We build welding lines for makers of sheet-metal cabinets and vehicle bodies. We need a standard spot welding cell: a six-axis robot arm with a spot welding gun, and a positioner that carries the panels.

1. Volume is 60 cells a year. Works cost is at most €75,000 each, without the robot and welding cabinets, which our controls group supplies.
2. Payload is 165 kg at the tool flange, gun included. Reach is at least 2.2 m from the first axis to the wrist centre.
3. Main axes reach 80°/s and wrist axes 120°/s. The arm turns 180° both ways from straight ahead.
4. If control is lost at full speed and load, each of the three main axes must still be stopped mechanically.
5. Panels measure 1,064 by 1,530 mm, in 1.2 mm galvanised sheet, with 100 mm high stiffeners tacked on. Weld the flange along both long edges, its middle 15 mm from the edge, without reclamping.
6. Electrode force is 2.6 kN. Compressed air is there at 6 bar.
7. One operator loads the next panel, without tools, at the end of the bay away from the arm while welding goes on. The change of panels takes at most 6 s.
8. Weld spots lie within 1 mm of their place.
9. Arm mounting, positioner and everything that swings during a change fit a floor of 5.5 by 4 m.
10. The tool face follows ISO 9409-1-125-6-M10, as our other guns do.
11. Supply is 380 V three-phase, 106 kVA for both cabinets, with cooling water at 4 bar.
12. The arm on its base weighs at most 1.6 t, so that a fork truck can set it down.

Our shop turns, mills, grinds, saws, laser-cuts, folds and welds. We buy from foundries, forges, gear cutters, spring makers, extruders, plastics moulders and the usual drive and pneumatics suppliers.

**Design reasoning**

**What the load asks of the arm**

The payload weighs 165 × 9.81 = 1.62 kN. With the lower arm 80° forward and the forearm level, the flange is 1.03 + 1.12 + 0.22 = 2.37 m from the shoulder, so the payload alone asks 3.8 kN m, and more if its centre lies beyond the flange. The arm's own iron adds about 6 kN m by estimate. Shoulder and forearm therefore decide the layout.

**Changing panels on a 4 m wide floor**

| Option | Result |
|---|---|
| Two tilting tables side by side | Each is 2.8 m long with its drives: 5.6 m, too wide |
| One table at each end of the arm | Fits, but the operator must load at both ends |
| Two tilting frames on a slewing H beam | Sweeps a radius of 1.78 m; loading stays at one end |

The H beam wins. Each frame tilts, so either long edge can be turned toward the gun. The frame is 970 wide and the panel 1,064, so the edge flange overhangs and both electrodes reach it.

A 3 kW motor, a 70:1 gearbox and an 18-tooth pinion turn the 92-tooth slewing ring. Half a turn takes 4 s at 45°/s, plus about 0.5 s of ramps. The rotating inertia is about 1,200 kg m² by estimate, so a 0.5 s ramp needs 1,900 N m against 2,800 rated.

The module 6 teeth have 0.6 mm of play at 276 radius. That is 1.7 mm at a station's centre, 785 out, and too much for the 1 mm spots. At both ends the drive therefore presses a dog on an adjustable bolt, and the brake drops with the play taken up.

**Holding up 10 kN m at the shoulder**

A shoulder drive for the whole 10 kN m would need more than twice the reducer. I take a 4,410 N m reducer and a spring balancer instead. Three nested springs pull a 260 mm crank behind the lower arm. At full lean they give 27.8 kN on a lever of 255 mm, or 7.1 kN m.

The lower arm is 1,050 long and the elbow-to-wrist distance is √(1,115² + 200²) = 1,133. With the shoulder 300 ahead of the first axis, level reach is 300 + 1,034 + 1,133 = 2,467 mm.

**Keeping motors out of the wrist**

Motors in the wrist would make short drives. The three weigh 35 kg, and 1.115 m further out they would add 380 N m at the elbow, which has only 240 to spare. They stand above the elbow and drive through three concentric shafts. The price is coupled axes, which the controller must compensate.

| Axis | Needed, N m | Rated (peak), N m | Speed at 3,000 rpm |
|---|---|---|---|
| J1 | 8,000 peak, for 2,760 kg m² in 0.6 s | 4,000 (9,800) | 100°/s |
| J2 | 4,240 part-way forward, about 4,400 right back | 4,400 | 94°/s |
| J3 | 3,860 | 4,100 | 105°/s |
| J4 | 1,070 allows the load 0.66 m off axis | 1,070 | 143°/s |
| J5 | 810 | 1,000 | 161°/s |
| J6 | 490 allows the load 0.30 m off axis | 490 | 214°/s |

The J2, J3 and J5 needs are estimates. Bought cycloidal reducers bring their own main bearings, whose tilting loads remain to be checked with their makers.

**Stopping a runaway axis**

A fixed stop can't allow 180° both ways. A pin under the turret instead pushes a dog with 50 mm of free travel each way, which then meets a damper. Rubber buffers would throw the arm back, so every damper is crushable honeycomb:

- J1: 85 kN × 60 mm = 5.1 kJ, against 4.2.
- J2: 250 kN × 16 mm = 4.0 kJ, against 3.3. A crush of 14 mm would take 3.5 kJ and leave only 6% in hand.
- J3: 46 kN × 50 mm = 2.3 kJ, against 2.0.

These sums take the drives as cut. Motors still pushing at peak torque would add 2.0 kJ at J1, 0.9 at J2 and 2.2 at J3, more than is in hand.

**The gun**

A servo gun would control force better, but the cost aim decides for air. Three 80 mm pistons in line on a 25 mm rod give (3 × 5,027 − 2 × 491) × 0.6 = 8.5 kN. The lever turns this into 8.5 × 162/530 = 2.6 kN at the caps, of which friction leaves only 2.2 to 2.5.

A booster on the pedestal therefore raises the air to 8 bar, and the regulator behind it gives the gun up to 7.5. That makes 2.2 × 7.5/6 = 2.75 kN at the least and 2.5 × 7.5/6 = 3.1 at the most. Cylinder, valve, regulator and hoses are bought for 10 bar. At 3.1 kN an electrode arm carries 3.1 × 0.298 = 0.92 kN m where it leaves its clamp. On 40 outside and 14 inside that is 149 MPa, and the aged copper yields at about 250. Fatigue at the clamp's edge is still to be worked out.

There is no equaliser: the robot sets the fixed cap on the sheet. Insulated bolts and laminate sheets separate the fixed brass holder from the frame, and insulating bushes the moving one. A single earth lead bonds the fixed holder to the frame. Water runs to each cap through an inner tube and returns round it.

**Pieces at sixty cells a year**

Sixty a year pay for sand-casting patterns, but not for permanent moulds. The positioner has plain shapes, so sawn tube and laser-cut plate cost less than castings.

| Pieces | Material | Process and what it asks |
|---|---|---|
| Base, turret, lower arm, elbow, forearm, wrist | Ductile iron | Sand cast; 3 mm of stock on main seats |
| Pedestal, positioner, frames | S235 | Sawn or laser-cut, welded; bearing seats milled afterwards |
| Positioner covers | DC01 sheet, 2 mm | Laser-cut and bent |
| Spur gears | 16MnCr5 | Hobbed, case-hardened, bores ground |
| Wrist shafts | 42CrMo4 | Turned and ground |
| Balancer springs | Spring steel | Coiled, shot-peened and preset |
| Electrode holders | Brass CC754S | Sand cast, milled |
| Electrode arms | CuCr1Zr | Bent soft, then aged |
| Gun adapter, pivot cheeks | Aluminium 6061-T6 | Turned; laser-cut |

The forearm is 160 outside and 136 inside. At the start of this section it carries about 2.5 kN m, or 13 MPa, so stiffness and casting set its wall.

Motors, reducers, slewing ring, transformer, cylinder, valves, air booster, bearings and dampers are bought.

**Lines through a turning base**

Fifteen lines climb through a fixed tube in the hollow J1 reducer. They hang in a loop in the pedestal, with 1.8 m between clamps, so half a turn twists them 100° per metre. Power and signal lines for the elbow, wrist and gun then run up inside the lower arm and on in two 42 mm conduits. Four lines for the tilt drives pass through the slewing ring and the beam's spine.

**Assembly and service**

- Anchor the pedestal and screw the air booster to its floor plate, then set down base and turret as one unit on two dowels.
- Fit the shoulder drive, lower arm and balancer. Two jacking screws hold the spring preload while the eye pin goes in.
- Build elbow, forearm and wrist as one unit with the elbow reducer, screw that reducer to the lower arm, then build the gun.
- Motor pinions slide on by hand, so a motor can be changed without a press.
- The arm's encoder battery has its own hatch.

**Check against the brief**

- Works cost: not costed, but must be before release. The air gun, sawn-and-welded positioner and sand castings serve it.
- Payload: not shown. By estimate J5 holds 165 kg, but J3 has only 6% in hand and J2 has no margin leaning right back. The moments must be worked out from weighed parts, then tested; if J2 falls short, it needs a larger reducer.
- Reach: met, 2,467 mm level.
- Speeds: met by ratio; the slowest main axis is J2 at 94°/s and the slowest wrist axis J4 at 143°/s.
- 180° both ways: met; at 180° the dog has moved 40 of its 50 mm.
- Mechanical stops: not shown. With the drives cut, J1's and J2's dampers have 21% in hand and J3's 15%, to be tested, and every damper is scrap after one hit. The stop relay must be proven to cut the drives before contact, or the dampers must grow.
- Both edge flanges without reclamping: to be tested. The second edge comes within reach only with the frame tilted past vertical, and the gun's clearances there are unproven and must be worked out before release. Flanges further in lie over the frame or beyond the throat and can't be welded here.
- Electrode force: not shown. By estimate it is 2.75 to 3.1 kN after friction at 7.5 bar, at worst only 6% above 2.6. The regulator is set by the force measured at the caps; if that can't reach 2.6, the booster must be set higher.
- Loading without tools: met; cam levers release the clamps. Loading while welding goes on: missed so far. It needs a screen between operator and arm, carried by the beam because a fixed one would stand in its sweep, and guarding on both sides of it. The beam and frames could also strike the operator, so a safety scanner must hold the exchange and tilt drives on the loading side still while anyone stands within their sweep. Still to be worked out are the screen's height and width, how it closes the space under the beam, its gaps to the side guards, and the scanner's place, field and stopping distances.
- Change within 6 s: not shown. To the half turn's 4.5 s comes tilting an upright frame level, 90/70 = 1.3 s before ramps. How far the two can overlap must be worked out, then tested.
- Spots within 1 mm: not shown. The errors of arm, index, tilt and panel pins and the bending of the electrode arms must be added up, then tested.
- Floor: met, 4.97 by 3.55 m with the balancer's tail turned outward.
- Tool face: met, six M10 on a 125 mm circle.
- Supply: not shown. 31 + 75 = 106 kVA leaves nothing in hand, so the controls group must confirm the 31 for all nine motors. Water flow at 4 bar is to be tested.
- Arm on its base: 1.3 to 1.4 t by estimate, to be weighed. Four fork pockets on the base take the truck.

Two more weak spots remain. The balancer springs have a fatigue safety of only about 1.1, so peening and presetting are essential, and the spring maker must prove their life before release. The controller also narrows some axis ranges, where links would meet or hoses would wind up.

Screen, guarding and scanner are not yet in the model below, and the cell can't be released without them.

design.py (build123d, millimetres) builds the pieces and their assembly, and ends with product, the parts list, where each made piece names the folder of its shop programs. Its other words: bodies: what moves as one, the first standing still; joins: how the copies of a body hold; joints: a tree, each at 0 in the pose drawn; stops: copies that meet at the end of a range; loops: pins that close a linkage; couples: gears, screws, belts and cables; followers: pushed along until they touch; springs: their two ends; cables: drawn only; order: each copy with the way it comes from, and how far; show: about six seconds of the product at work; stands: false if it is held, hung or bolted down; mounted: what a wall, door or bench holds; pushed: stays until it is moved on; yearly: how many are made in a year; spec: the ratings, loads, sizes and flows of such a product; drives: what moves each axis; tools: tool points with their payload; tolerances: datums, sizes and fits that matter, by piece. Part 1 of 7:

FILE: design.py
"""Spot welding cell: a six-axis arm of 165 kg payload on a pedestal, a pneumatic scissor gun, and a two-station H positioner.

Each link has x forward, y to its left and z up. A "station" is a distance along the normal of a work plane.
"""
import math
from functools import cache
from typing import NamedTuple

from build123d import *


# ---------------------------------------------------------------- work planes and feature tables
def across(x=0, z=0):
    """Side view (x, z) about an axis across a link; stations run to the robot's right."""
    return Plane((x, 0, z), x_dir=(1, 0, 0), z_dir=(0, -1, 0))


def along(y=0, z=0):
    """Front view (y, z) about an axis along a link; stations run forward."""
    return Plane((0, y, z), x_dir=(0, 1, 0), z_dir=(1, 0, 0))


def upright(x=0, y=0):
    return Plane((x, y, 0), x_dir=(1, 0, 0), z_dir=(0, 0, 1))


def flipped(at):
    return Plane(at.origin, x_dir=at.x_dir, z_dir=-at.z_dir)


def radial(at, angle, station):
    """A plane on the axis of another, at a station; its own stations are radii, in the direction of angle."""
    return Plane(at.offset(station).origin, x_dir=at.z_dir, z_dir=at.from_local_coords(polar(1, angle)) - at.origin)


def polar(radius, angle, x=0, y=0):
    return x + radius * math.cos(math.radians(angle)), y + radius * math.sin(math.radians(angle))


def ring(d, count, first=None):
    first = 180 / count if first is None else first
    return tuple(polar(d / 2, first + 360 * k / count) for k in range(count))


def grid(us, vs):
    return tuple((u, v) for k, u in enumerate(us) for v in (vs[::-1] if k % 2 else vs))


def both(size):
    return -size, size


def oblong(u0, u1, v0, v1, radius=0):
    return (u0, v0, radius), (u1, v0, radius), (u1, v1, radius), (u0, v1, radius)


def mirrored(half):
    """A whole outline from its right half."""
    return (*half, *((-p[0], *p[1:]) for p in half[::-1]))


def meshed(line, teeth, phase, mate_teeth):
    """The turn of a gear that meshes with one turned by phase; line is the direction from that one to this."""
    return line + 180 + 180 / mate_teeth + (line - phase) * teeth / mate_teeth


PLAN, SIDE, FRONT = upright(), across(), along()
PITCH = {3: 0.5, 4: 0.7, 5: 0.8, 6: 1, 8: 1.25, 10: 1.5, 12: 1.75, 14: 2, 16: 2, 20: 2.5}  # ISO 261
CLEARANCE = {3: 3.4, 4: 4.5, 5: 5.5, 6: 6.6, 8: 9, 10: 11, 12: 13.5, 14: 15.5, 16: 17.5, 20: 22}  # ISO 273 medium
COUNTERBORE = {6: 11, 8: 15, 10: 18, 12: 20, 16: 28, 20: 36}  # DIN 974
COUNTERSINK = 2.24  # ISO 10642: the head of 90 degrees, in thread diameters


class Holes(NamedTuple):
    """Equal holes from station mouth to floor. kind: through, blind, flat, ream, blind ream or tap (thread: its length, if blind)."""
    at: Plane
    points: tuple
    d: float
    mouth: float
    floor: float
    kind: str = "through"
    thread: float = 0
    countersink: float = 0


class Seat(NamedTuple):
    """A round machined room, open inside core. kind: bore (fits, with a lead-in), face, slit, groove, spigot (core stays and fits), or back (behind a flange; core stays)."""
    at: Plane
    d: float
    mouth: float
    floor: float
    core: float = 0
    kind: str = "bore"


class Pad(NamedTuple):
    """A milled flat of any outline."""
    at: Plane
    points: tuple
    mouth: float
    floor: float


class Screws(NamedTuple):
    """A screw pattern: the heads bear at station head, the thread begins at face."""
    d: int
    length: int
    points: tuple
    head: float
    face: float
    standard: str = "ISO4762"

    @property
    def way(self):
        return 1 if self.face > self.head else -1

    def clear(self, at=PLAN):
        return Holes(at, self.points, CLEARANCE[self.d], self.head, self.face, countersink=COUNTERSINK * self.d if self.standard == "ISO10642" else 0)

    def sunk(self, depth, at=PLAN):
        return Holes(at, self.points, COUNTERBORE[self.d], self.head - self.way * depth, self.head, "flat")

    def tapped(self, at=PLAN, through=0):
        if through:
            return Holes(at, self.points, self.d, self.face, self.face + self.way * through, "tap")
        thread = math.ceil(self.length - abs(self.face - self.head) + 2 * PITCH[self.d])
        return Holes(at, self.points, self.d, self.face, self.face + self.way * math.ceil(thread + 2 * PITCH[self.d]), "tap", thread)

    def places(self, at=PLAN):
        return [at.location * Pos(u, v, self.head) * Rot(180 * (self.way > 0), 0, 0) for u, v in self.points]


class Reducer(NamedTuple):
    """A cycloidal reducer: the case seats at station 0 and the carrier looks forward. Pairs are (diameter, station)."""
    flange: tuple
    pilot: tuple
    tail: tuple
    body: tuple
    carrier: tuple
    bore: float
    case_screws: Screws
    carrier_screws: Screws
    ratio: float


class Motor(NamedTuple):
    """A servo motor: the flange seats at station 0 and the shaft looks forward."""
    square: int
    length: int
    pilot: float
    shaft: tuple
    rotor: tuple
    screws: Screws


class Gear(NamedTuple):
    """puller: the thread and the spacing of two holes by which the gear is drawn off. hub: the diameter of a motor pinion's hub."""
    module: float
    teeth: int
    width: float
    bore: float
    puller: tuple = ()
    hub: float = 0

    @property
    def start(self):
        return -PINION_HUB_L if self.hub else 0

    @property
    def play(self):
        return PINION_PLAY if self.hub else 0


# ---------------------------------------------------------------- axes and pose
ROBOT_X, PEDESTAL_H = -2420, 480
SHOULDER_X, SHOULDER_Z, LOWER_ARM_L, FOREARM_Z, FOREARM_L, FLANGE_X = 300, 715, 1050, 200, 1115, 220
J1_POSE, J2_POSE, J3_POSE, J5_POSE = 2.5, 7, -7, 77
J2_RANGE, J3_RANGE, J2_OVERRUN, J3_OVERRUN = (-60, 80), (-190, 80), 0.6, 1.5
GUN_PIVOT, GUN_RAKE, GUN_OPEN, GUN_WIDE = (824, 62), 2.5, 14, 20
STATION_X, TILT_Z, STOCK_SLANT = 785, 985, 45

# ---------------------------------------------------------------- fits
STOCK, LEAD, PILOT_PLAY, WIDE_PILOT_PLAY, GRIP, BEARING_GRIP, BACKLASH = 3, 0.8, 0.04, 0.1, 0.03, 0.01, 0.1
HUB_GRIPS, RING_PLAY = (0.01, 0.02), 0.02  # of gears to 30 bore and above; of a bearing ring that slides
PINION_PLAY, PINION_HUB_L, SET_SCREW = 0.04, 12, (5, 5)  # an F7 bore on the motor's k6 shaft end (IEC 60072-1); an ISO 4026 screw bears on the key
EDGE_BREAK = 0.3
DRAIN_PLUG = (17, 4, 12, 12)  # head and thread, each diameter and length
KEYS = {18: (6, 4, 2.5), 20: (6, 4, 2.5), 22: (6, 6, 3.5), 35: (10, 8, 5), 38: (8, 5, 2), 40: (8, 5, 3), 50: (14, 9, 5.5), 58: (8, 5, 2), 60: (8, 5, 3)}  # DIN 6885: width, height, depth in the shaft
SMALL_KEY_L, TUBE_KEY_L, KEY_LAND = 10, 14, 1.5
ZERO_HOLE = (6, 9)  # H7; at zero, the holes on both sides of a joint take the two pins of the mastering gauge

# ---------------------------------------------------------------- end stops
# An overrun of J1, J2 or J3 crushes a honeycomb damper at a steady force; the damper is then replaced. Dowels take the shear, and the screws only hold down.
BUFFER, BUFFER_SCREWS = (50, 32, 28), Screws(6, 16, grid(both(15), (0,)), 6, 0)  # J2: it stops the lower arm short of the balancer's barrel
J1_DAMPER, J1_DAMPER_STUD, J1_CRUSH = (70, 85), (12, 16), 60  # 85 kN: 5.1 kJ, against the arm's 4.2 at full speed, load and reach
J3_DAMPER, STOP_BLOCK = (64, 32, 70), (60, 64, 35)  # 46 kN over 50: 2.3 kJ, against 1.0 of speed and 1.0 of weight
STOP_BLOCK_SCREWS, STOP_DOWEL, STOP_DOWELS = Screws(12, 40, grid((18,), both(18)), 23, 0), (16, 40), grid((44,), both(18))
DAMPER_SEAT, DAMPER_SCREW = Plane((0, 0, STOP_BLOCK[2] - J3_DAMPER[1] / 2), x_dir=(0, 1, 0), z_dir=(-1, 0, 0)), Screws(8, 70, ((0, 0),), -STOP_BLOCK[0], 0)

# ---------------------------------------------------------------- drives
J1 = Reducer((485, 40), (410, -20), (400, -21), (410, 109), (330, 121), 140, Screws(12, 60, ring(450, 24), 40, 0), Screws(16, 60, ring(280, 18), 155, 121), 36.5)
J2 = Reducer((370, 30), (328, -24), (310, -72), (312, 42), (280, 51), 56, Screws(12, 50, ring(348, 24), 30, 0), Screws(16, 50, ring(220, 18), 75, 51), 192)
J3 = Reducer((325, 25), (275, -24), (258, -48), (270, 37), (245, 74), 56, Screws(12, 45, ring(300, 16), 25, 0), Screws(16, 45, ring(184, 15), 96, 74), 171)
J4 = Reducer((216, 35), (176, -17), (172, -18), (176, 45), (164, 52), 80, Screws(8, 50, ring(196, 16), 35, 0), Screws(10, 45, ring(142, 12), 79, 52), 70)
J5_CLUSTERS = tuple(polar(r, 120 * k + a) for k in range(3) for r, a in ((55, -27), (55, -9), (55, 9), (55, 27), (39, 13), (39, -13)))
J5 = Reducer((186, 25), (140, -7), (136, -9), (148, 62), (130, 70), 44, Screws(8, 40, ring(166, 12), 25, 0), Screws(8, 35, J5_CLUSTERS, 91, 70), 62)
J6 = Reducer((172, 14), (130, -12), (118, -25), (128, 20), (114, 26), 24, Screws(6, 25, ring(156, 16), 14, 0), Screws(8, 20, ring(100, 12), 33, 26), 84)
TILT = Reducer((222, 20), (190, -22), (170, -45), (184, 38), (160, 45), 40, Screws(8, 60, ring(206, 8), 20, -25), Screws(10, 30, ring(120, 8), 58, 45), 153)
OWN_INPUT_BEARING, INPUT_BEARING = (J1, J4, J5, J6), (0, 10)
DRAW_SCREW = Screws(8, 30, ((0, 0),), 16, 0)  # holds the other input gears on their motors' shafts
BIG_MOTOR_SCREWS, SMALL_MOTOR_SCREWS = Screws(12, 40, ring(200, 4), -20, 0), Screws(8, 25, ring(145, 4), -12, 0)
MAIN_MOTOR = Motor(180, 345, 114.3, (35, 79), (92, 120), BIG_MOTOR_SCREWS)
ELBOW_MOTOR = Motor(180, 300, 114.3, (35, 79), (92, 90), BIG_MOTOR_SCREWS)
WRIST_MOTOR = Motor(130, 235, 110, (22, 78), (66, 80), SMALL_MOTOR_SCREWS)
SMALL_MOTOR = Motor(130, 205, 110, (22, 34), (66, 55), SMALL_MOTOR_SCREWS)
J1_PINION, J1_WHEEL = Gear(3, 22, 28, 35, hub=54), Gear(3, 108, 24, 120)
WRIST_PINION, J4_WHEEL, J5_WHEEL = Gear(2, 40, 20, 22, hub=40), Gear(2, 72, 18, 58, (8, 90)), Gear(2, 72, 18, 38, (8, 90))
J6_PINION, J6_WHEEL, SIDE_GEAR = Gear(1.5, 28, 14, 22, hub=37), Gear(1.5, 28, 14, 18, (4, 28)), Gear(2, 54, 16, 20, (8, 50))
BIG_MITRE, SMALL_MITRE = Gear(2.5, 28, 10, 40), Gear(2, 22, 8, 20)
BIG_MITRE_SPAN, SMALL_MITRE_SPAN = (29.5, 45), (17.5, 29)
SLEW_PINION, SLEW_WHEEL = Gear(6, 18, 60, 50), Gear(6, 92, 60, 432)
BEARINGS = {"6012": (60, 95, 18), "6808": (40, 52, 7), "6804": (20, 32, 7), "6908": (40, 62, 12), "6008": (40, 68, 15), "6004": (20, 42, 12), "6912": (60, 85, 13)}  # ISO 15
CIRCLIPS = {"6004": (44.5, 1.75, 4.1), "6008": (71, 2.5, 6.1)}  # DIN 472 for each bearing: groove, thickness, width


def pilot(d):
    """The spigot that slides into a bore."""
    return d - (PILOT_PLAY if d <= 100 else WIDE_PILOT_PLAY)


def hub_seat(d):
    """The shaft under a keyed gear. Warmed to 150 C, 30 under its tempering, the gear slides on with about 0.02 of room."""
    return d + HUB_GRIPS[d > 30]


def drain(at, depth):
    return Holes(at, ((0, 0),), DRAIN_PLUG[2], 0, -depth, "tap", DRAIN_PLUG[3] + 4)


def centres(a, b):
    return a.module * (a.teeth + b.teeth) / 2


def zero_hole(at, angle, station, radius):
    return Holes(radial(at, angle, station), ((0, 0),), ZERO_HOLE[0], radius + 1, radius - ZERO_HOLE[1], "blind ream")


def stop_seats(at, angles, radius, half):
    """Where two stop blocks stand, whose dampers meet a tongue of that half width at the anticlockwise and the clockwise end of its swing."""
    return [Plane(at.location * Rot(0, 0, angle) * Pos(radius, side * (half + J3_DAMPER[2])) * Rot(0, 0, 90 * side)) for angle, side in zip(angles, (1, -1))]


# ---------------------------------------------------------------- pedestal and base
FLOOR_PLATE, FLOOR_PLATE_T, COLUMN, COLUMN_WALL, TOP_PLATE_T, RIB_T = 940, 20, 400, 12, 22, 20
COLUMN_H = PEDESTAL_H - FLOOR_PLATE_T - TOP_PLATE_T
ANCHORS = (*grid(both(110), both(420)), *grid(both(420), both(110)))  # for M20 anchors
BOOSTER_SEAT, BOOSTER_SCREWS = Plane((-330, -320, FLOOR_PLATE_T), x_dir=(0, 1, 0), z_dir=(0, 0, 1)), Screws(8, 20, grid(both(115), both(40)), 6, 0)  # the air booster stands on the floor plate, beside the column
FOOT, FOOT_T = (-400, 275, -310, 310), 44
BASE_BACK, BASE_SIDE, BASE_BOX_H, BASE_H, BASE_WALL = -330, 245, 205, 270, 14
FOOT_SCREWS = Screws(20, 65, (*grid((245,), both(165)), *grid((55, -235), both(280)), *grid((-370,), both(195))), FOOT_T - STOCK, 0)
FOOT_DOWEL, FOOT_DOWELS, HARNESS_WELL = (16, 40), grid((-60,), both(280)), (-182, 80, -125, 125)
FORK_X, FORK_Y, FORK_PLATE_T, FORK_TUBE = (-490, 100), 455, 25, (220, 90, 8, 80)
FORK_SCREWS = Screws(16, 50, grid([x + u for x in FORK_X for u in (115, 155)], both(278)), FOOT_T + FORK_PLATE_T, FOOT_T)
PANEL_T = 5
CONNECTOR_PLATE_SCREWS = Screws(6, 16, grid((-185, 0, 185), (74, 186)), BASE_BACK - PANEL_T, BASE_BACK)
CONNECTOR_Y, CONNECTOR_Z = (-90, -30, 30, 90), 130
CONNECTOR_SCREWS = Screws(4, 10, grid(both(16), both(51.5)), 5.8, 0)  # size 16B bulkhead housing, 103 x 32
BOARD_AT, BOARD_SIZE, BOARD_T, STANDOFF_L = (-83, 120), (110, 70), 1.6, 12
HATCH_SEAT, HATCH_SCREWS = across(*BOARD_AT).offset(-BASE_SIDE), Screws(6, 16, grid(both(68), both(48)), -PANEL_T, 0)
CELL_Y, CELL_HOLDER_HOLES = 20, ((-23.25, 6), (23.25, -6))  # Keystone 2460
BOARD_SOCKET_PITCH, BOARD_SOCKET_Y = 14, -22
BOARD_SCREWS = Screws(3, 6, grid(both(50), both(30)), BOARD_T, 0)
SERVICE_PLATE_SCREWS = Screws(6, 16, grid((-295, -205), (90, 185)), BASE_SIDE + PANEL_T, BASE_SIDE)
REGULATOR_AT, FLOW_SWITCH_AT, MANIFOLD_AT = (-425, 175), (-325, 235), (-250, 165)
MANIFOLD_PORTS = (45, 24)  # half the length over its ports; the supply lies so far above its middle, and the return below
SERVICE_SCREWS = Screws(5, 12, grid(both(32), (0,)), 7, 0)
HOSE_PORTS, HOSE_PORT_D = ((-150, 100), (-115, 100), (-80, 100)), 24
EARTH_LUG_T, LOCK_WASHER_T = 2, 0.7
EARTH_SCREW = Screws(6, 12, ((0, 0),), EARTH_LUG_T + LOCK_WASHER_T, 0)
BASE_EARTH = flipped(upright(-100, 0).offset(230))  # on bare metal
# Through J1 the lines run loose, without conduit. They hang in a loop in the pedestal, so that 1.8 m lie between their two clamps: 100 degrees a metre
J1_WAYS = {"weld 1": (16, 18, -27), "weld 2": (16, 0, -27), "gun signals": (14, -18, -27), "J3 power": (14, 27, -9), "wrist power": (18, 9, -9), "arm encoders": (12, -9, -9), "return": (16, -27, -9),
           "J1 power": (14, 27, 9), "J1 encoder": (7, 9, 9), "air": (10, -9, 9), "water": (16, -27, 9), "J2 power": (14, 24, 27), "J2 encoder": (7, 10, 33), "earth": (7, 6, 22),
           "gun earth": (8, -18, 27)}  # diameter and place in the hollow
BASE_LANES = {"weld 1": (-99, 67), "weld 2": (-81, 67), "gun signals": (-90, 47), "J3 power": (-30, 67), "wrist power": (-30, 47), "J2 power": (30, 67), "J1 power": (30, 47),
              "J2 encoder": (99, 67), "J1 encoder": (81, 67), "arm encoders": (90, 47), "gun earth": (-75, 47), "earth": (-14, 47)}  # place in the base's clamp: along it, and off its seat
TURRET_LANES = {"J3 power": (40, 14), "weld 1": (20, 14), "weld 2": (0, 14), "gun signals": (-20, 14), "return": (-40, 14), "wrist power": (30, 35), "arm encoders": (10, 35), "air": (-10, 35), "water": (-30, 35),
                "gun earth": (-45, 35)}
LEAD_LANES = {"J1 power": (-24, 16), "J1 encoder": (-10, 16), "earth": (0, 16), "J2 encoder": (10, 16), "J2 power": (24, 16)}
BASE_CEILING, LOOP_X, LOOP_Z = BASE_BOX_H - 18, -160, -210
BASE_CLAMP_SEAT, BASE_CLAMP_SCREWS = Plane((-250, 0, BASE_CEILING), x_dir=(0, 1, 0), z_dir=(0, 0, -1)), Screws(6, 90, grid(both(118), (0,)), 81, 0)
# A pin under the turret pushes a dog along a trough, so that J1 passes 180 degrees both ways before the dog meets a damper
J1_STOP_X, J1_STOP_Z, J1_STOP_FOOT = -295, 208, (-320, -248, -215, 215)
J1_STOP_SCREWS, J1_STOP_DOWEL, J1_STOP_DOWELS = Screws(16, 40, grid((-298, -266), both(196)), J1_STOP_Z + 20, J1_STOP_Z), (20, 40), grid((J1_STOP_X,), both(130))
DOG_T, DOG_POST, DOG_SHOE, DOG_TRAVEL = 70, (40, 152), (90, 40), 50  # widths and heights; free travel each way
DOG_PIN, DOG_PINS = (16, 95), grid(both(30), (DOG_SHOE[1] / 2,))  # they run in the trough's slots and keep the dog from tipping
TROUGH, TROUGH_W, TROUGH_H, TROUGH_SIDE_T, TROUGH_END_T, J1_DAMPER_V = along(0, J1_STOP_SCREWS.head).offset(J1_STOP_X), DOG_T + 2, 118, 12, 20, 80
TROUGH_HALF = DOG_TRAVEL + DOG_POST[0] / 2 + J1_DAMPER[1]
CABLE_TUBE = (110, 102, 472)
CABLE_TUBE_SCREWS = Screws(6, 20, ring(140, 4), 222, 230)
J1_OUTLET_ANGLE, J1_OUTLET_R = 80, (222, 110)  # grease goes in at the turret's deck, down through the carrier and out at the base's neck
J1_OUTLET = radial(PLAN, J1_OUTLET_ANGLE, 250).offset(J1_OUTLET_R[0])

# ---------------------------------------------------------------- turret
TURRET_Z, TURRET_R, TURRET_FLOOR, TURRET_SHELF, TURRET_DECK, J1_MOTOR_Z = 385, 265, 420, 444, 468, 487
J1_MOTOR_Y, J1_GEAR_Z = centres(J1_PINION, J1_WHEEL), 410
TOWER_R, TOWER_FACE, J2_MOTOR_S, TOWER_EYE = 200, 120, -100, (405, -85, 920)
J1_SEAT = flipped(PLAN.offset(TURRET_Z))
J2_AXIS = across(SHOULDER_X, SHOULDER_Z)
J2_SEAT, J2_MOTOR_SEAT, J1_MOTOR_SEAT = J2_AXIS.offset(TOWER_FACE), J2_AXIS.offset(J2_MOTOR_S), upright(0, J1_MOTOR_Y).offset(J1_MOTOR_Z)
J2_GREASE, TURRET_DRAINS = ring(270, 4, 0), ((-50, -390), (45, -385), (-85, -270), (110, -290))
J1_GREASE, TURRET_EARTH = ((-120, -50), (-120, 50), (120, 50)), upright(-120, 0).offset(TURRET_DECK)
J2_BUFFERS = ((495, -142, 593), (72, -142, 663))
STRIKER, STRIKER_SOCKET, STRIKER_BOSS, STRIKER_SEAT = (40, 90), 55, (88, 70), flipped(upright(-J1_STOP_X, 0).offset(TURRET_Z))
TURRET_CLAMP_SEAT, TURRET_CLAMP_SCREWS = upright(0, -340).offset(TURRET_SHELF), Screws(6, 60, grid(both(56), (0,)), 48, 0)  # beside the sweep of the balancer's clevis
LEAD_POST, LEAD_POST_TOP = (66, 94, -36, 60), 618  # carries the clamp of the leads that end on the turret
LEAD_CLAMP_SEAT, LEAD_CLAMP_SCREWS = Plane((LEAD_POST[0], sum(LEAD_POST[2:]) / 2, LEAD_POST_TOP - 18), x_dir=(0, 1, 0), z_dir=(-1, 0, 0)), Screws(6, 40, grid(both(38), (0,)), 30, 0)

# ---------------------------------------------------------------- balancer
TRUNNION, BALANCER_S, CRANK_R = (-430, 705), 270, 260
EAR_IN, EAR_OUT, EAR_PADS = 150, 182, (-220, -110)
EAR_HOLES = grid(EAR_PADS, (490, 525))
BARREL_D, BARREL_WALL, BARREL_SPAN = 273, 12.5, (-207, 355)  # bored from thicker pipe, and honed to H8 after welding
ROD_D, ROD_BORE, ROD_SPAN, PISTON_SPAN = 60, 37, (-197, 421), (-197, -181)
FRONT_CAP_END, CLEVIS_START, CLEVIS_HALF, LUG_HALF, LUG_R = 385, 397, 45, 20, 42
ROD_THREAD, ROD_RELIEF, CLEVIS_SOCKET = (56, 2), (53, 4), (26, 33)  # M56 x 2, thread-locked; relief's diameter and width; depth of thread and bore
OUTER_SPRING, MIDDLE_SPRING, INNER_SPRING = SPRINGS = (242, 21, 8.75), (194, 17, 10.75), (154, 15, 12.25)  # outside, wire, active coils; 54SiCr6, shot-peened and preset; the middle one is left-handed
SPRING_STEP, SPRING_PRELOAD = 4, dict(zip(SPRINGS, (320, 320, 205)))  # each spring has its own seat, and the step up to the next centres it
SPRING_SEATS = {spring: (PISTON_SPAN[1] + k * SPRING_STEP, BARREL_SPAN[1] - k * SPRING_STEP) for k, spring in enumerate(SPRINGS)}
SPRING_FITTED = {spring: front - back for spring, (back, front) in SPRING_SEATS.items()}
BUSH = (40, 46, 20)  # ISO 4379
ROD_BUSH, ROD_BUSH_PLAY = (36, 42, 30), 0.07  # ISO 4379; carries the rod's tail and the piston on the guide tube
TRUNNION_SCREWS = Screws(8, 25, ring(86, 6), EAR_OUT + 12, EAR_OUT)
EYE_SCREWS = Screws(6, 20, ring(60, 6), CLEVIS_HALF + 8, CLEVIS_HALF)
REAR_CAP_SCREWS = Screws(6, 25, ring(BARREL_D - BARREL_WALL, 8), BARREL_SPAN[0] - 10, BARREL_SPAN[0])
REAR_CAP_SPAN = (REAR_CAP_SCREWS.head - 9, BARREL_SPAN[0] + 4)
GUIDE_WELD = 4  # the seat sets the guide tube square; it is welded from outside in this bevel of the rear cap, and dressed flush
GUIDE_SCREWS = Screws(6, 20, ring(96, 6), FRONT_CAP_END, FRONT_CAP_END - 8)

# ---------------------------------------------------------------- lower arm
SHOULDER_HUB_R, ELBOW_HUB_R, ARM_WAIST, ARM_WALL = 182, 140, 137, 18
ARM_INNER, ARM_OUTER, SHOULDER_FACE, ELBOW_FACE = 146, 390, 165, 180
SHOULDER_WINDOW, ELBOW_WINDOW = 280, 236
ELBOW_POCKET = (J3.carrier[0] - 2 * STOCK, 211)  # as cast
ARM_PADS = (*grid(both(76), (205,)), *grid(both(68), (805,)))
NAME_PAD, NAME_PAD_H = oblong(*both(62), 355, 735, 14), 2
HORN_FACE, TONGUE_HALF, TONGUE_R = 124, 22, 170  # what meets the stops of J2 and J3

# ---------------------------------------------------------------- elbow and forearm
ELBOW_HALF, ELBOW_R, ELBOW_FRONT, GEAR_FACE, MOTOR_PLATE_T, J3_MOTOR_S = 140, 185, 270, 126, 16, 20
J3_SEAT, J3_MOTOR_SEAT, J4_AXIS = SIDE.offset(ELBOW_HALF), SIDE.offset(J3_MOTOR_S), along(0, FOREARM_Z)
WRIST_MOTOR_X, WRIST_MOTOR_ANGLE = GEAR_FACE - MOTOR_PLATE_T, 36
J4_LINE, J5_LINE, J6_LINE = 90 + WRIST_MOTOR_ANGLE, 90 - WRIST_MOTOR_ANGLE, 270
WRIST_MOTORS = (polar(centres(WRIST_PINION, J4_WHEEL), J4_LINE), polar(centres(WRIST_PINION, J5_WHEEL), J5_LINE), polar(centres(J6_PINION, J6_WHEEL), J6_LINE))
MOTOR_PLATE = mirrored(((66, -114, 12), (66, -47, 6), (98, -42, 12), (98, 24, 6), (137, 24, 12), (137, 163, 14)))
MOTOR_PAD = mirrored(((66, -113, 25), (66, -47, 6), (97, -42, 25), (97, 24, 6), (137, 24, 12), (137, 163, 14)))
MOTOR_PLATE_SCREWS = Screws(8, 20, (*grid(both(87), (-25, 8)), *grid(both(95), (152,)), *grid(both(29), (-104,))), GEAR_FACE - 7, GEAR_FACE)
MOTOR_PLATE_DOWELS = grid(both(35), (152,))
ELBOW_COVER_SCREWS = Screws(6, 16, grid((-105, 0, 105), (-48, 52)), ELBOW_FRONT + PANEL_T, ELBOW_FRONT)
ELBOW_FITTINGS = ((-46, 5), (60, 8), (76, -26))
ELBOW_TIES, J3_GREASE = grid((-20, 60), (0, 25)), ring(232, 4, 0)
J3_STOPS = stop_seats(J3_SEAT, (J3_RANGE[1] + J3_OVERRUN - 90, J3_RANGE[0] - J3_OVERRUN - 90), TONGUE_R + J3_DAMPER[0] / 2, TONGUE_HALF)
# The conduit bracket lies in a step under flush screws, so that it passes the lower arm by 3 when the forearm folds back onto its damper
CONDUIT_BRACKET, CONDUIT_BRACKET_T, CONDUIT_BRACKET_STEP = (128, 394, 214, 262), 6, 3
CONDUIT_BRACKET_SEAT, CONDUIT_BRACKET_SCREWS = J3_SEAT.offset(-CONDUIT_BRACKET_STEP), Screws(6, 16, grid((165, 245), (238,)), CONDUIT_BRACKET_T, 0, "ISO10642")
FOREARM_D, FOREARM_END, SLEEVE_SPAN = 160, 800, (504, 648)
FOREARM_SCREWS = Screws(12, 40, ring(222, 12), ELBOW_FRONT + 20, ELBOW_FRONT)
J4_SEAT = J4_AXIS.offset(FOREARM_END)
J4_SHAFT, J5_SHAFT, J6_SHAFT = (169, 820), (147, FOREARM_L - BIG_MITRE_SPAN[0]), (129, FOREARM_L - SMALL_MITRE_SPAN[0])
J4_BEARING_X, J4_SEAL_X, J5_BEARINGS_X = 247, 237, (-256, -72)
J5_TAIL_X, J6_TAIL_X = 205, 183  # the thin rear bearings lie 18 past the wheels, where the shrink fits no longer close the tubes
J4_WALL, J4_FRONT_SEAL_X = (754, 770), 761  # they keep the J4 reducer's grease out of the forearm
J4_GREASE = [radial(PLAN, angle, J4_WALL[1] + 5) for angle in both(67.5)]
J5_TAIL_SEAL, J6_TAIL_SEAL, TAIL_SEAL_GAP = (40, 52, 5), (20, 32, 5), 2  # they keep the gear room's grease out of the tubes
GEAR_ROOM_PLUG, ELBOW_EARTH = (190, 0, FOREARM_Z + 118), flipped(across(170, 30).offset(-ELBOW_HALF))
GEAR_ROOM_DRAIN = flipped(across(205, FOREARM_Z - 92).offset(-ELBOW_HALF))

# ---------------------------------------------------------------- wrist
J4_IN_WRIST = FRONT.offset(FOREARM_END - FOREARM_L)
J5_FACE, RING_R, RING_BORE, RING_FACE, J6_FACE, J6_BARREL_R = 80, 114, 190, 160, 178, 100
J5_SEAT, J6_SEAT = SIDE.offset(J5_FACE), FRONT.offset(J6_FACE)
CROSS_X, CROSS_BEARINGS, CROSS_END = centres(SIDE_GEAR, SIDE_GEAR), (42, 92), 135
CROSS_BORE, CROSS_SHOULDER = BEARINGS["6004"][1] + RING_PLAY, 0.1 - CROSS_BEARINGS[0]  # the outer rings slide in, and keep 0.2 to 0.3 of end float
# The J5 reducer alone locates the swing housing. The 6912's outer ring floats in the side case, which centres itself on that ring before its screws are tightened
SUPPORT_BEARING_S, SUPPORT_FLOAT = -99.5, 1
SIDE_CASE_R, SIDE_CASE_FACE, SIDE_CASE_FLOOR, SIDE_CASE_RIM = 72, -100, -117, -143
V_RING, SIDE_LID_PLUGS = (100, 9), grid((CROSS_X / 2,), both(44))
J6_GREASE = ((radial(across(CROSS_X), 90, 0).offset(42), 15), (radial(FRONT, 270, 157).offset(J6_BARREL_R - 0.3), 42))  # into the mitre room, and out behind the reducer, each with its depth
J5_COVER_SCREWS = Screws(8, 25, ring(209, 8), RING_FACE - J5_FACE + 8, RING_FACE - J5_FACE)
J5_COVER_DOWEL, J5_COVER_DOWELS = (8, 24), ring(209, 4)  # alone they bear the peak torque at 100 MPa of shear
SIDE_CASE_SCREWS = Screws(8, 25, grid((92, 134), both(34)), SIDE_CASE_FACE - 8, SIDE_CASE_FACE)
SIDE_LID_SCREWS = Screws(5, 16, (*grid((0, CROSS_X), both(65)), (-65, 0), (CROSS_X + 65, 0)), SIDE_CASE_RIM - PANEL_T, SIDE_CASE_RIM)
TOOL_SCREWS = Screws(10, 50, ring(125, 6), FLANGE_X + 38, FLANGE_X)  # ISO 9409-1-125-6-M10
TOOL_PIN, TOOL_RIM, TOOL_RECESS = ring(125, 1, 0), 160, 80

# ---------------------------------------------------------------- gun
ADAPTER_T, HEAD_PLATE_T, GUN_PLATE_T, GUN_HALF = 18, 20, 12, 68
GUN_PLATE = ((266, -57), (528, -57, 40), (589, -120, 30), (870, -112, 6), (870, -8, 6), (713, 14, 30), (659, 66, 30), (634, 240, 40), (521, 246, 40), (521, 76, 20), (266, 76))
BRACKET_SHIM_T = 1  # chosen to suit the welded fork
FORK_HALF = GUN_HALF + GUN_PLATE_T + BRACKET_SHIM_T
BRACKET_SCREWS = Screws(12, 25, grid((292,), (-40, 8, 56)), FORK_HALF + GUN_PLATE_T, GUN_HALF + GUN_PLATE_T)
BRACKET_DOWEL, BRACKET_DOWELS, BRACKET_PILOT = (12, 24), grid((292,), (-16, 32)), 70
TRANSFORMER = (316, 566, -133, 12)
TRANSFORMER_SCREWS = Screws(8, 25, grid((345, 500), (-40, -5)), GUN_HALF + GUN_PLATE_T, GUN_HALF)
CYLINDER_PIVOT, ROD_EYE, VALVE_AT = (576, 206), (-63, 160), (490, 48)
CYLINDER_BORE, CYLINDER_STROKE, CYLINDER_CAP, CYLINDER_SPAN = 80, 60, 92, (-302, 14)
CYLINDER_PORTS = Holes(PLAN, grid((-287, -153, 0), (0,)), 10, 56, 45, "tap", 9)
TRUNNION_BUSH, EYE_BUSH, HOLDER_WASHER = (20, 24, GUN_PLATE_T), (16, 20, 12), (13, 30, 6)  # bore, outside, length
EYE_HALF, EYE_FACE_D, EYE_FLANGE = 10, 70, (28, 2.5)  # the bushes' flanges lie on the faced eye, and keep the earthed clevis off the live holder
VALVE_SCREWS = Screws(4, 40, grid(both(20), (0,)), 32, 0)
HOLDER_HALF, INSULATION_T, CHEEK_T, PIVOT_D = 45, 3, 20, 30
HOLDER_SCREWS = Screws(12, 65, grid((-60, 18), (-138, -90)), GUN_HALF + GUN_PLATE_T + INSULATION_T + HOLDER_WASHER[2], HOLDER_HALF, "ISO4017")
PIVOT_SCREW = Screws(10, 25, ((0, 0),), GUN_HALF + 8, GUN_HALF)
ARM_V, ARM_D, ARM_BORE, ARM_START, HOLDER_END = 118, 40, 14, 160, 232
ARM_STRAIGHT, ARM_BEND, ARM_BEND_R, ARM_TAIL, SHANK_L = 285, 72, 64, 22, 37
CAP_D, CAP_FACE, CAP_SOCKET = 16, 6, 10
WATER_PORTS, WATER_TUBE, ARM_SEAL, ARM_SEAL_ROOM, SLEEVE_D = ((112, 154), (141, 164)), (6, 4, 119), (18, 3), 2.3, 16  # in and out; outside, bore, start
CLAMP_SCREWS = Screws(10, 50, grid((190, 216), (ARM_V + 32,)), 29, -1.5)
SLIT_SAW, SLIT_AT = (125, 3), (225, ARM_V + 70)
SHUNT_SCREW = Screws(10, 30, ((0, 0),), 10, 0)
SHUNT_ROPES, SHUNT_ROPE_D = 4, 14  # 150 mm2 each, side by side in one bow to the edge of the moving lug: they bend on 60 with the gun wide open
TEST_STUD = Holes(PLAN, ((170, -16),), 8, -164, -150, "tap", 11)
TRANSFORMER_EARTH, GUN_EARTH = flipped(upright(340, 48).offset(TRANSFORMER[2])), flipped(upright(*VALVE_AT))  # on bare metal

# ---------------------------------------------------------------- positioner
LEG, LEG_WALL, LEG_MITRE, FOOT_PAD_T = 100, 6, 35, 5
LEG_Z, LEG_TOP = FOOT_PAD_T + LEG / 2, FOOT_PAD_T + LEG
BED_Y, BED_HALF_X, BED_HALF_Y, FEET_HALF_X, FEET_HALF_Y = 280, 282, 505, 548, 795
DECK_Z, DECK_T, TABLE_T, TABLE_D = 470, 25, 25, 524
BEAM_Z, BEAM_H, BEAM_W, BEAM_WALL, BEAM_Y, BEAM_HALF, WEB_T = 600, 200, 150, 6, 1215, 660, 10
SLEW_Y = centres(SLEW_PINION, SLEW_WHEEL)
SLEW_INNER_SCREWS = Screws(16, 80, ring(380, 12), DECK_Z + DECK_T + 55, DECK_Z + DECK_T - STOCK)
SLEW_OUTER_SCREWS = Screws(16, 50, tuple(polar(243, a + b) for a in (0, 180) for b in (-60, -36, -8, 8, 36, 60)), BEAM_Z, BEAM_Z - TABLE_T + STOCK)
GEARBOX_SCREWS, GEARBOX_L, GEARBOX_PILOT, GEARBOX_INLET = Screws(12, 40, ring(215, 4), -20, 0), 261, 130, along(0, -195).offset(-95)
# At 0 and at 180 degrees the drive presses a dog under the spine on an index bolt, and the brake drops with the teeth's play taken up
INDEX_Y, INDEX_Z, INDEX_T = 470, 578, 25
INDEX_BOLT = Screws(12, 35, ((0, INDEX_Z),), 50, 35, "ISO4017")
PINION_GUARD = (70, 77, 281, 398)  # half width, height, first and last y
PINION_GUARD_SCREWS = Screws(6, 12, grid(both(83), (305, 372)), 2, 0)
INLET_X, INLET_Y, INLET_Z = (-60, 0, 60), BED_Y + BED_HALF_Y - LEG / 2, 172
MOUNT_V, MOUNT_T, STUB_U, STOCK_S, STOCK_T = -143, 15, -13, 1125, 25
HEAD_COVER, TAIL_COVER, COVER_T = (153, 160, 1122, 1463), (132, 89, 1105, 1335), 2
HEAD_COVER_SCREWS = Screws(6, 12, grid((-1300, -1160), (MOUNT_V + MOUNT_T / 2,)), HEAD_COVER[0], HEAD_COVER[0] - COVER_T)
TAIL_COVER_SCREWS = Screws(6, 12, grid(both(144), (1130, 1305)), MOUNT_V + MOUNT_T + COVER_T, MOUNT_V + MOUNT_T)
TAIL_BEARING_SCREWS = Screws(14, 35, grid(both(55.5), both(55.5)), 16, 0)  # UCF210
TILT_MOTOR_S, FACEPLATE_D, FACEPLATE_FACE = -75, 290, 70
TILT_GREASE, TILT_ZERO_R = [radial(PLAN, angle, -46) for angle in (0, 180)], 132
WEB_SCREW = Screws(8, 8, ((40, 29),), WEB_T, WEB_T)
FRAME_W, FRAME_L, FRAME_TUBE, FRAME_TOP, FRAME_PAD_T, LEDGE_T = 970, 2100, (60, 100, 4), 25, 16, 20
FRAME_SEAT = FRAME_TOP - FRAME_TUBE[1] - FRAME_PAD_T
LEDGE_SCREWS = Screws(12, 35, grid((-155, -60, 60, 155), (0,)), -LEDGE_T, 0)
PANEL_W, PANEL_L, PANEL_Y, SHEET_T, PANEL_LIP, LOCATOR_T = 1064, 1530, 50, 1.2, 14, 10
STIFFENER_X, STIFFENER, STIFFENER_L, NOTCHES, NOTCH_H = (-486, 0, 486), (48, 98, 14), 1500, ((-420, -130), (150, 490)), 32
STIFFENER_HOLES = grid((-640, -490, -75, 95, 545, 690), (22,)) + grid(both(725), (62,))
BACKING_BAR, BACKING_Y, BACKING_PITCH = (200, 40, LOCATOR_T), (-225, 375), 150  # copper, on the frame's sides under each notch
BACKING_SCREWS = Screws(6, 10, grid(both(BACKING_PITCH / 2), (0,)), 3.5, 0)
CLAMP_STUD = Screws(8, 18, ((0, 0),), LOCATOR_T + 8, LOCATOR_T)
LOCATING_PIN, LOCATING_PIN_AT, CLAMP_AT = (8, 20), (-15, -57), ((FRAME_W - FRAME_TUBE[0]) / 2, PANEL_L / 2 + 13)  # the pins stand inside the outer stiffeners


# ---------------------------------------------------------------- features
def outline(points, at=PLAN):
    """A sketch through (u, v) points; a third number rounds that corner."""
    if sum(a[0] * b[1] - a[1] * b[0] for a, b in zip(points, (*points[1:], points[0]))) < 0:
        points = points[::-1]
    with BuildSketch(at, mode=Mode.PRIVATE) as sketch:
        Polygon(*(p[:2] for p in points), align=None)
        for u, v, radius in (p for p in points if len(p) > 2 and p[2]):
            fillet(sketch.vertices().sort_by_distance((u, v, 0))[0], radius)
    return sketch.sketch


def slab(points, start, end, at=PLAN, mode=Mode.ADD, taper=0, edge=0):
    """Extrudes an outline between two stations; edge rounds the rim at the end."""
    solid = extrude(outline(points, at.offset(start)), end - start, taper=taper, mode=Mode.PRIVATE).solid()
    if edge:
        rim = solid.faces().sort_by(Axis(at.origin, at.z_dir))[-1 if end > start else 0]
        solid = solid.fillet(edge, rim.edges())
    add(solid, mode=mode)


def turned(profile, at=PLAN, mode=Mode.ADD):
    """Revolves (radius, station) points."""
    revolve(outline(profile, Plane(at.origin, x_dir=at.x_dir, z_dir=-at.y_dir)), Axis(at.origin, at.z_dir), mode=mode)


def barrel(d, start, end, at=PLAN, mode=Mode.ADD, points=((0, 0),)):
    with Locations(at.offset((start + end) / 2)), Locations(*points):
        Cylinder(d / 2, abs(end - start), mode=mode)


def machine(cuts):
    """Subtracts holes, seats and pads."""
    for cut in cuts:
        way = 1 if cut.floor > cut.mouth else -1
        if isinstance(cut, Pad):
            slab(cut.points, cut.mouth, cut.floor, cut.at, Mode.SUBTRACT)
        elif isinstance(cut, Seat):
            r, inner = cut.d / 2, cut.core / 2 * (cut.kind in ("spigot", "back"))
            wall = [(r, cut.mouth + way * LEAD), (r + LEAD, cut.mouth)] if cut.kind == "bore" else [(r, cut.mouth)]
            turned([(inner, cut.mouth), (inner, cut.floor), (r, cut.floor), *wall], cut.at, Mode.SUBTRACT)
        else:
            r = cut.d / 2
            profile = [(0, cut.mouth), (r, cut.mouth)]
            if cut.countersink:
                profile[1:] = (cut.countersink / 2, cut.mouth), (r, cut.mouth + way * (cut.countersink / 2 - r))
            if cut.thread:
                profile += [(r, cut.mouth + way * cut.thread), (r := r - PITCH[cut.d] / 2, cut.mouth + way * cut.thread)]
            point = 0.6 * r * (bool(cut.thread) or "blind" in cut.kind)
            hole = revolve(outline([*profile, (r, cut.floor), (0, cut.floor + way * point)], Plane.XZ), Axis.Z, mode=Mode.PRIVATE)
            with Locations(cut.at), Locations(*cut.points):
                add(hole, mode=Mode.SUBTRACT)


def plate(points, thickness, cuts=(), start=0):
    with BuildPart() as piece:
        slab(points, start, start + thickness)
        machine(cuts)
    return piece.part


def lathed(profile, cuts=()):
    with BuildPart() as piece:
        turned(profile)
        machine(cuts)
    return piece.part


def sleeve(bore, d, start, end):
    return lathed(oblong(bore / 2, d / 2, start, end))


def box_tube(w, h, wall, start, end, mitres=(0, 0), cuts=()):
    """A hollow section along x, w along y; a mitre moves that end by its tangent times y."""
    with BuildPart() as tube:
        slab(oblong(-w / 2, w / 2, -h / 2, h / 2, wall), start - w, end + w, FRONT)
        slab(oblong(wall - w / 2, w / 2 - wall, wall - h / 2, h / 2 - wall), start - w, end + w, FRONT, Mode.SUBTRACT)
        a, b = (math.tan(math.radians(m)) * (w / 2 + 1) for m in mitres)
        slab(((start - a, -w / 2 - 1), (end - b, -w / 2 - 1), (end + b, w / 2 + 1), (start + a, w / 2 + 1)), -h, h, mode=Mode.INTERSECT)
        machine(cuts)
    return tube.part


def key_top(d):
    _, height, depth = KEYS[d]
    return d / 2 + height - depth


def keyway_reach(d):
    return key_top(d) + 0.2


def keyed_bore(d, start, end, play=0):
    barrel(d + play, start, end, mode=Mode.SUBTRACT)
    slab(oblong(0, keyway_reach(d), *both(KEYS[d][0] / 2)), start, end, mode=Mode.SUBTRACT)


def key_middles(span, length):
    return span[0] + KEY_LAND + length / 2, span[1] - KEY_LAND - length / 2

def key_seats(hubs, span, length):
    """A closed key seat just inside each end of a span; hubs are the two diameters."""
    return [Pad(FRONT, oblong(*both(KEYS[d][0] / 2), middle - length / 2, middle + length / 2, KEYS[d][0] / 2 - 0.1), d / 2 + 0.2, d / 2 - KEYS[d][2]) for d, middle in zip(hubs, key_middles(span, length))]


def flank(gear, teeth):
    """(radius, half angle) up an involute flank of 20 degrees."""
    pitch_r = gear.module * teeth / 2
    base_r = pitch_r * math.cos(math.radians(20))
    involute = lambda r: math.tan(a := math.acos(min(base_r / r, 1))) - a
    half = (math.pi / 2 - BACKLASH / 2) * gear.module / (2 * pitch_r) + involute(pitch_r)
    return [(r, math.degrees(half - involute(r))) for r in (pitch_r - 1.25 * gear.module, max(base_r, pitch_r - 0.9 * gear.module), pitch_r + 0.1 * gear.module, pitch_r + gear.module)]


def toothed(gear, start=0):
    (root, a0), (low, a1), (mid, a2), (tip, a3) = flank(gear, gear.teeth)
    step, foot = 360 / gear.teeth, min(root + 0.45 * gear.module, low - 0.02 * gear.module)
    a0 = a1 + (a0 - a1) * (low - foot) / (low - root)
    with BuildLine(mode=Mode.PRIVATE) as tooth:
        for side in both(1):
            ThreePointArc(polar(root, side * step / 2), polar(0.78 * root + 0.22 * foot, side * (0.68 * a0 + 0.16 * step)), polar(foot, side * a0))
            Line(polar(foot, side * a0), polar(low, side * a1))
            ThreePointArc(polar(low, side * a1), polar(mid, side * a2), polar(tip, side * a3))
        Line(polar(tip, -a3), polar(tip, a3))
    rim = Wire([edge.rotate(Axis.Z, k * step) for k in range(gear.teeth) for edge in tooth.edges()])
    extrude(Pos(0, 0, start) * Face(rim), gear.width, dir=(0, 0, 1))


SET_SCREW_AXIS = radial(PLAN, 0, -PINION_HUB_L / 2)


def hub_skin(gear):
    return ((gear.hub / 2, gear.start), (gear.hub / 2, 0, 0.5)) if gear.hub else ()


def gear_holes(gear):
    """A motor pinion's thread over its keyway, or a wheel's puller threads."""
    if gear.hub:
        return [Holes(SET_SCREW_AXIS, ((0, 0),), SET_SCREW[0], gear.hub / 2, keyway_reach(gear.bore), "tap")]
    return [Holes(PLAN, ring(gear.puller[1], 2), gear.puller[0], gear.width, 0, "tap")] if gear.puller else []


def spur_gear(gear):  # a gear shop hones the flanks to ISO 1328 grade 6 after hardening; this shop grinds only the bore
    with BuildPart() as piece:
        toothed(gear)
        if gear.hub:
            turned(((0, gear.start), *hub_skin(gear), (gear.hub / 2 + 0.6, 0), (0, 1)))
        keyed_bore(gear.bore, gear.start, gear.width, gear.play)
        machine(gear_holes(gear))
        for end, way in ((gear.start, 1), (gear.width, -1)):
            turned(((0, end), (gear.bore / 2 + 0.5, end), (gear.bore / 2 - 0.5, end + way), (0, end + way)), mode=Mode.SUBTRACT)
    return piece.part


def mitre_gear(gear, span):
    """A straight mitre gear with its apex at the origin."""
    pitch_r, root2 = gear.module * gear.teeth / 2, math.sqrt(2)
    back = [((r - pitch_r * root2) / root2, r * a) for r, a in flank(gear, gear.teeth * root2)]
    back[0] = (back[0][0] - 0.4, back[0][1])
    heel = [(*polar(pitch_r + rise, side * 0.95 * arc / (pitch_r + rise)), pitch_r - rise) for side in both(1) for rise, arc in back[::-side]]
    toe, root = 1 - gear.width / (pitch_r * root2), 1.25 * gear.module / root2
    flat = [Vector(pitch_r + (pitch_r - z), y, z) for _, y, z in heel]
    tooth = Solid.make_loft([Wire.make_polygon([p * k for p in flat]) for k in (toe, 1)], True)
    hub = gear.bore / 2 + 6
    with BuildPart() as piece:
        turned(((0, span[0]), (span[0] * (pitch_r - root) / (pitch_r + root), span[0]), (pitch_r - root + 0.3, pitch_r + root + 0.4), (hub, pitch_r + root + 2), (hub, span[1]), (0, span[1])))
        with PolarLocations(0, gear.teeth):
            add(tooth)
        keyed_bore(gear.bore, 0, span[1])
    return piece.part


def folded(path, thickness, start, end, at):
    """Sheet bent along a centre line of right angles, with an inside radius of one thickness."""
    with BuildSketch(at.offset(start), mode=Mode.PRIVATE) as section:
        with BuildLine():
            FilletPolyline(*path, radius=1.5 * thickness)
        trace(line_width=thickness)
    extrude(section.sketch, end - start, dir=at.z_dir)


# ---------------------------------------------------------------- pedestal
FLOOR_TOOLING = Holes(PLAN, grid(both(150), both(150)), 6.6, FLOOR_PLATE_T, 0)  # inside the column
FLOOR_PLATE_CUTS = [Holes(PLAN, ANCHORS, 22, FLOOR_PLATE_T, 0), FLOOR_TOOLING, BOOSTER_SCREWS.tapped(BOOSTER_SEAT, FLOOR_PLATE_T)]


@cache
def make_floor_plate():
    return plate(oblong(*both(FLOOR_PLATE / 2), *both(FLOOR_PLATE / 2), 10), FLOOR_PLATE_T, FLOOR_PLATE_CUTS)


COLUMN_RIB = ((0, 0), (266, 0), (88, COLUMN_H), (0, COLUMN_H))
COLUMN_TUBE = (COLUMN, COLUMN, COLUMN_WALL, 0, COLUMN_H)


@cache
def make_column():
    return box_tube(*COLUMN_TUBE)


@cache
def make_column_rib():
    return plate(COLUMN_RIB, RIB_T, start=-RIB_T / 2)


TOP_PLATE = oblong(FOOT[0] - 20, FOOT[1] + 15, *both(FOOT[3] + 15), 10)
TOP_PLATE_CUTS = [Pad(PLAN, oblong(*HARNESS_WELL, 20), STOCK, -TOP_PLATE_T), Holes(PLAN, grid((-130, 40), both(150)), 6.6, STOCK, -TOP_PLATE_T), Seat(upright(-45, 0), 1000, STOCK, 0, 420, "spigot"),
                  FOOT_SCREWS.tapped(through=TOP_PLATE_T), Holes(PLAN, FOOT_DOWELS, FOOT_DOWEL[0], 0, -TOP_PLATE_T, "ream")]


@cache
def make_top_plate():
    return plate(TOP_PLATE, TOP_PLATE_T + STOCK, TOP_PLATE_CUTS, -TOP_PLATE_T)


# ---------------------------------------------------------------- base
def base_plan(inset):
    side, back, nose = BASE_SIDE - inset, BASE_BACK + inset, 250 - inset
    return (back, -side, 30), (100 - inset / 2, -side, 40), (nose, inset / 2 - 100, 40), (nose, 100 - inset / 2, 40), (100 - inset / 2, side, 40), (back, side, 30)


@cache
def base_casting():
    with BuildPart() as casting:
        slab(oblong(*FOOT, 30), -STOCK, FOOT_T, taper=1.5, edge=4)
        slab(base_plan(0), FOOT_T - 1, BASE_BOX_H, edge=10)
        turned(((0, 200), (240, 200), (236, 222, 10), (222, 236, 10), (220, BASE_H + STOCK), (0, BASE_H + STOCK)))
        for x in (10, -176):
            slab(mirrored(((300, FOOT_T - 1), (300, 56), (BASE_SIDE + 6, 190), (200, 190))), x - 9, x + 9, FRONT)
        slab(oblong(*J1_STOP_FOOT, 8), BASE_CEILING, J1_STOP_Z + STOCK)
        slab(base_plan(BASE_WALL), -STOCK, BASE_CEILING, mode=Mode.SUBTRACT, edge=8)
        turned(((0, 180), (205, 180), (195, 230 - STOCK, 10), (53, 230 - STOCK), (53, 267), (0, 267)), mode=Mode.SUBTRACT)
        barrel(J1.carrier[0] - 2 * STOCK, 267, 280, mode=Mode.SUBTRACT)
        slab(oblong(*both(170), 85, 175, 15), BASE_BACK - 1, BASE_BACK + 30, FRONT, Mode.SUBTRACT)
        slab(oblong(*both(60), *both(41), 10), -1, 30, HATCH_SEAT, Mode.SUBTRACT)
    return casting.part


BASE_TOOLING, BASE_DRAINS = grid((-120, 150), both(295)), ring(356, 4)
BASE_CUTS = [
    Holes(PLAN, BASE_TOOLING, 6.6, FOOT_T, -STOCK), Holes(PLAN, BASE_DRAINS, 6.6, BASE_H + STOCK, 225),
    Pad(PLAN, oblong(FOOT[0] - 70, FOOT[1] + 70, *both(FOOT[3] + 70)), -STOCK, 0),
    Seat(PLAN, 330, 230 - STOCK, 230, 106, "face"),
    Seat(PLAN, 470, BASE_H + STOCK, BASE_H, 320, "face"),
    Seat(PLAN, J1.carrier[0], BASE_H, TURRET_Z - J1.carrier[1], 106),
    Seat(PLAN, CABLE_TUBE[0], TURRET_Z - J1.carrier[1], 226, 106),
    FOOT_SCREWS.sunk(STOCK), FOOT_SCREWS.clear(), J1.carrier_screws.clear(J1_SEAT), FORK_SCREWS.tapped(), CABLE_TUBE_SCREWS.tapped(),
    CONNECTOR_PLATE_SCREWS.tapped(FRONT), SERVICE_PLATE_SCREWS.tapped(SIDE), Holes(SIDE, HOSE_PORTS, HOSE_PORT_D, BASE_SIDE, BASE_SIDE - BASE_WALL), EARTH_SCREW.tapped(BASE_EARTH),
    Holes(across(*MANIFOLD_AT), SERVICE_SCREWS.points, 6.6, BASE_SIDE, BASE_SIDE - 2, "blind"),
    Pad(PLAN, oblong(FOOT[0], J1_STOP_FOOT[1] + 5, *both(260), 11), J1_STOP_Z + STOCK, J1_STOP_Z), J1_STOP_SCREWS.tapped(through=J1_STOP_Z - BASE_CEILING),
    Holes(PLAN, J1_STOP_DOWELS, J1_STOP_DOWEL[0], J1_STOP_Z, BASE_CEILING, "ream"),
    drain(J1_OUTLET, J1_OUTLET_R[0] - J1_OUTLET_R[1] + 5), Holes(PLAN, (polar(J1_OUTLET_R[1], J1_OUTLET_ANGLE),), 10, TURRET_Z - J1.carrier[1], J1_OUTLET.origin.Z, "blind"),
    Holes(PLAN, FOOT_DOWELS, FOOT_DOWEL[0] + PILOT_PLAY, FOOT_T, 0, "ream"), HATCH_SCREWS.tapped(HATCH_SEAT, BASE_WALL), BASE_CLAMP_SCREWS.tapped(BASE_CLAMP_SEAT), zero_hole(PLAN, 135, 255, 221),
]


@cache
def make_base():
    return machined(base_casting(), BASE_CUTS)


def machined(casting, cuts):
    with BuildPart() as piece:
        add(casting)
        machine(cuts)
    return piece.part


FORK_BRACKET_CUTS = [Holes(PLAN, grid((115, 155), (278,)), CLEARANCE[16], FORK_PLATE_T, 0)]
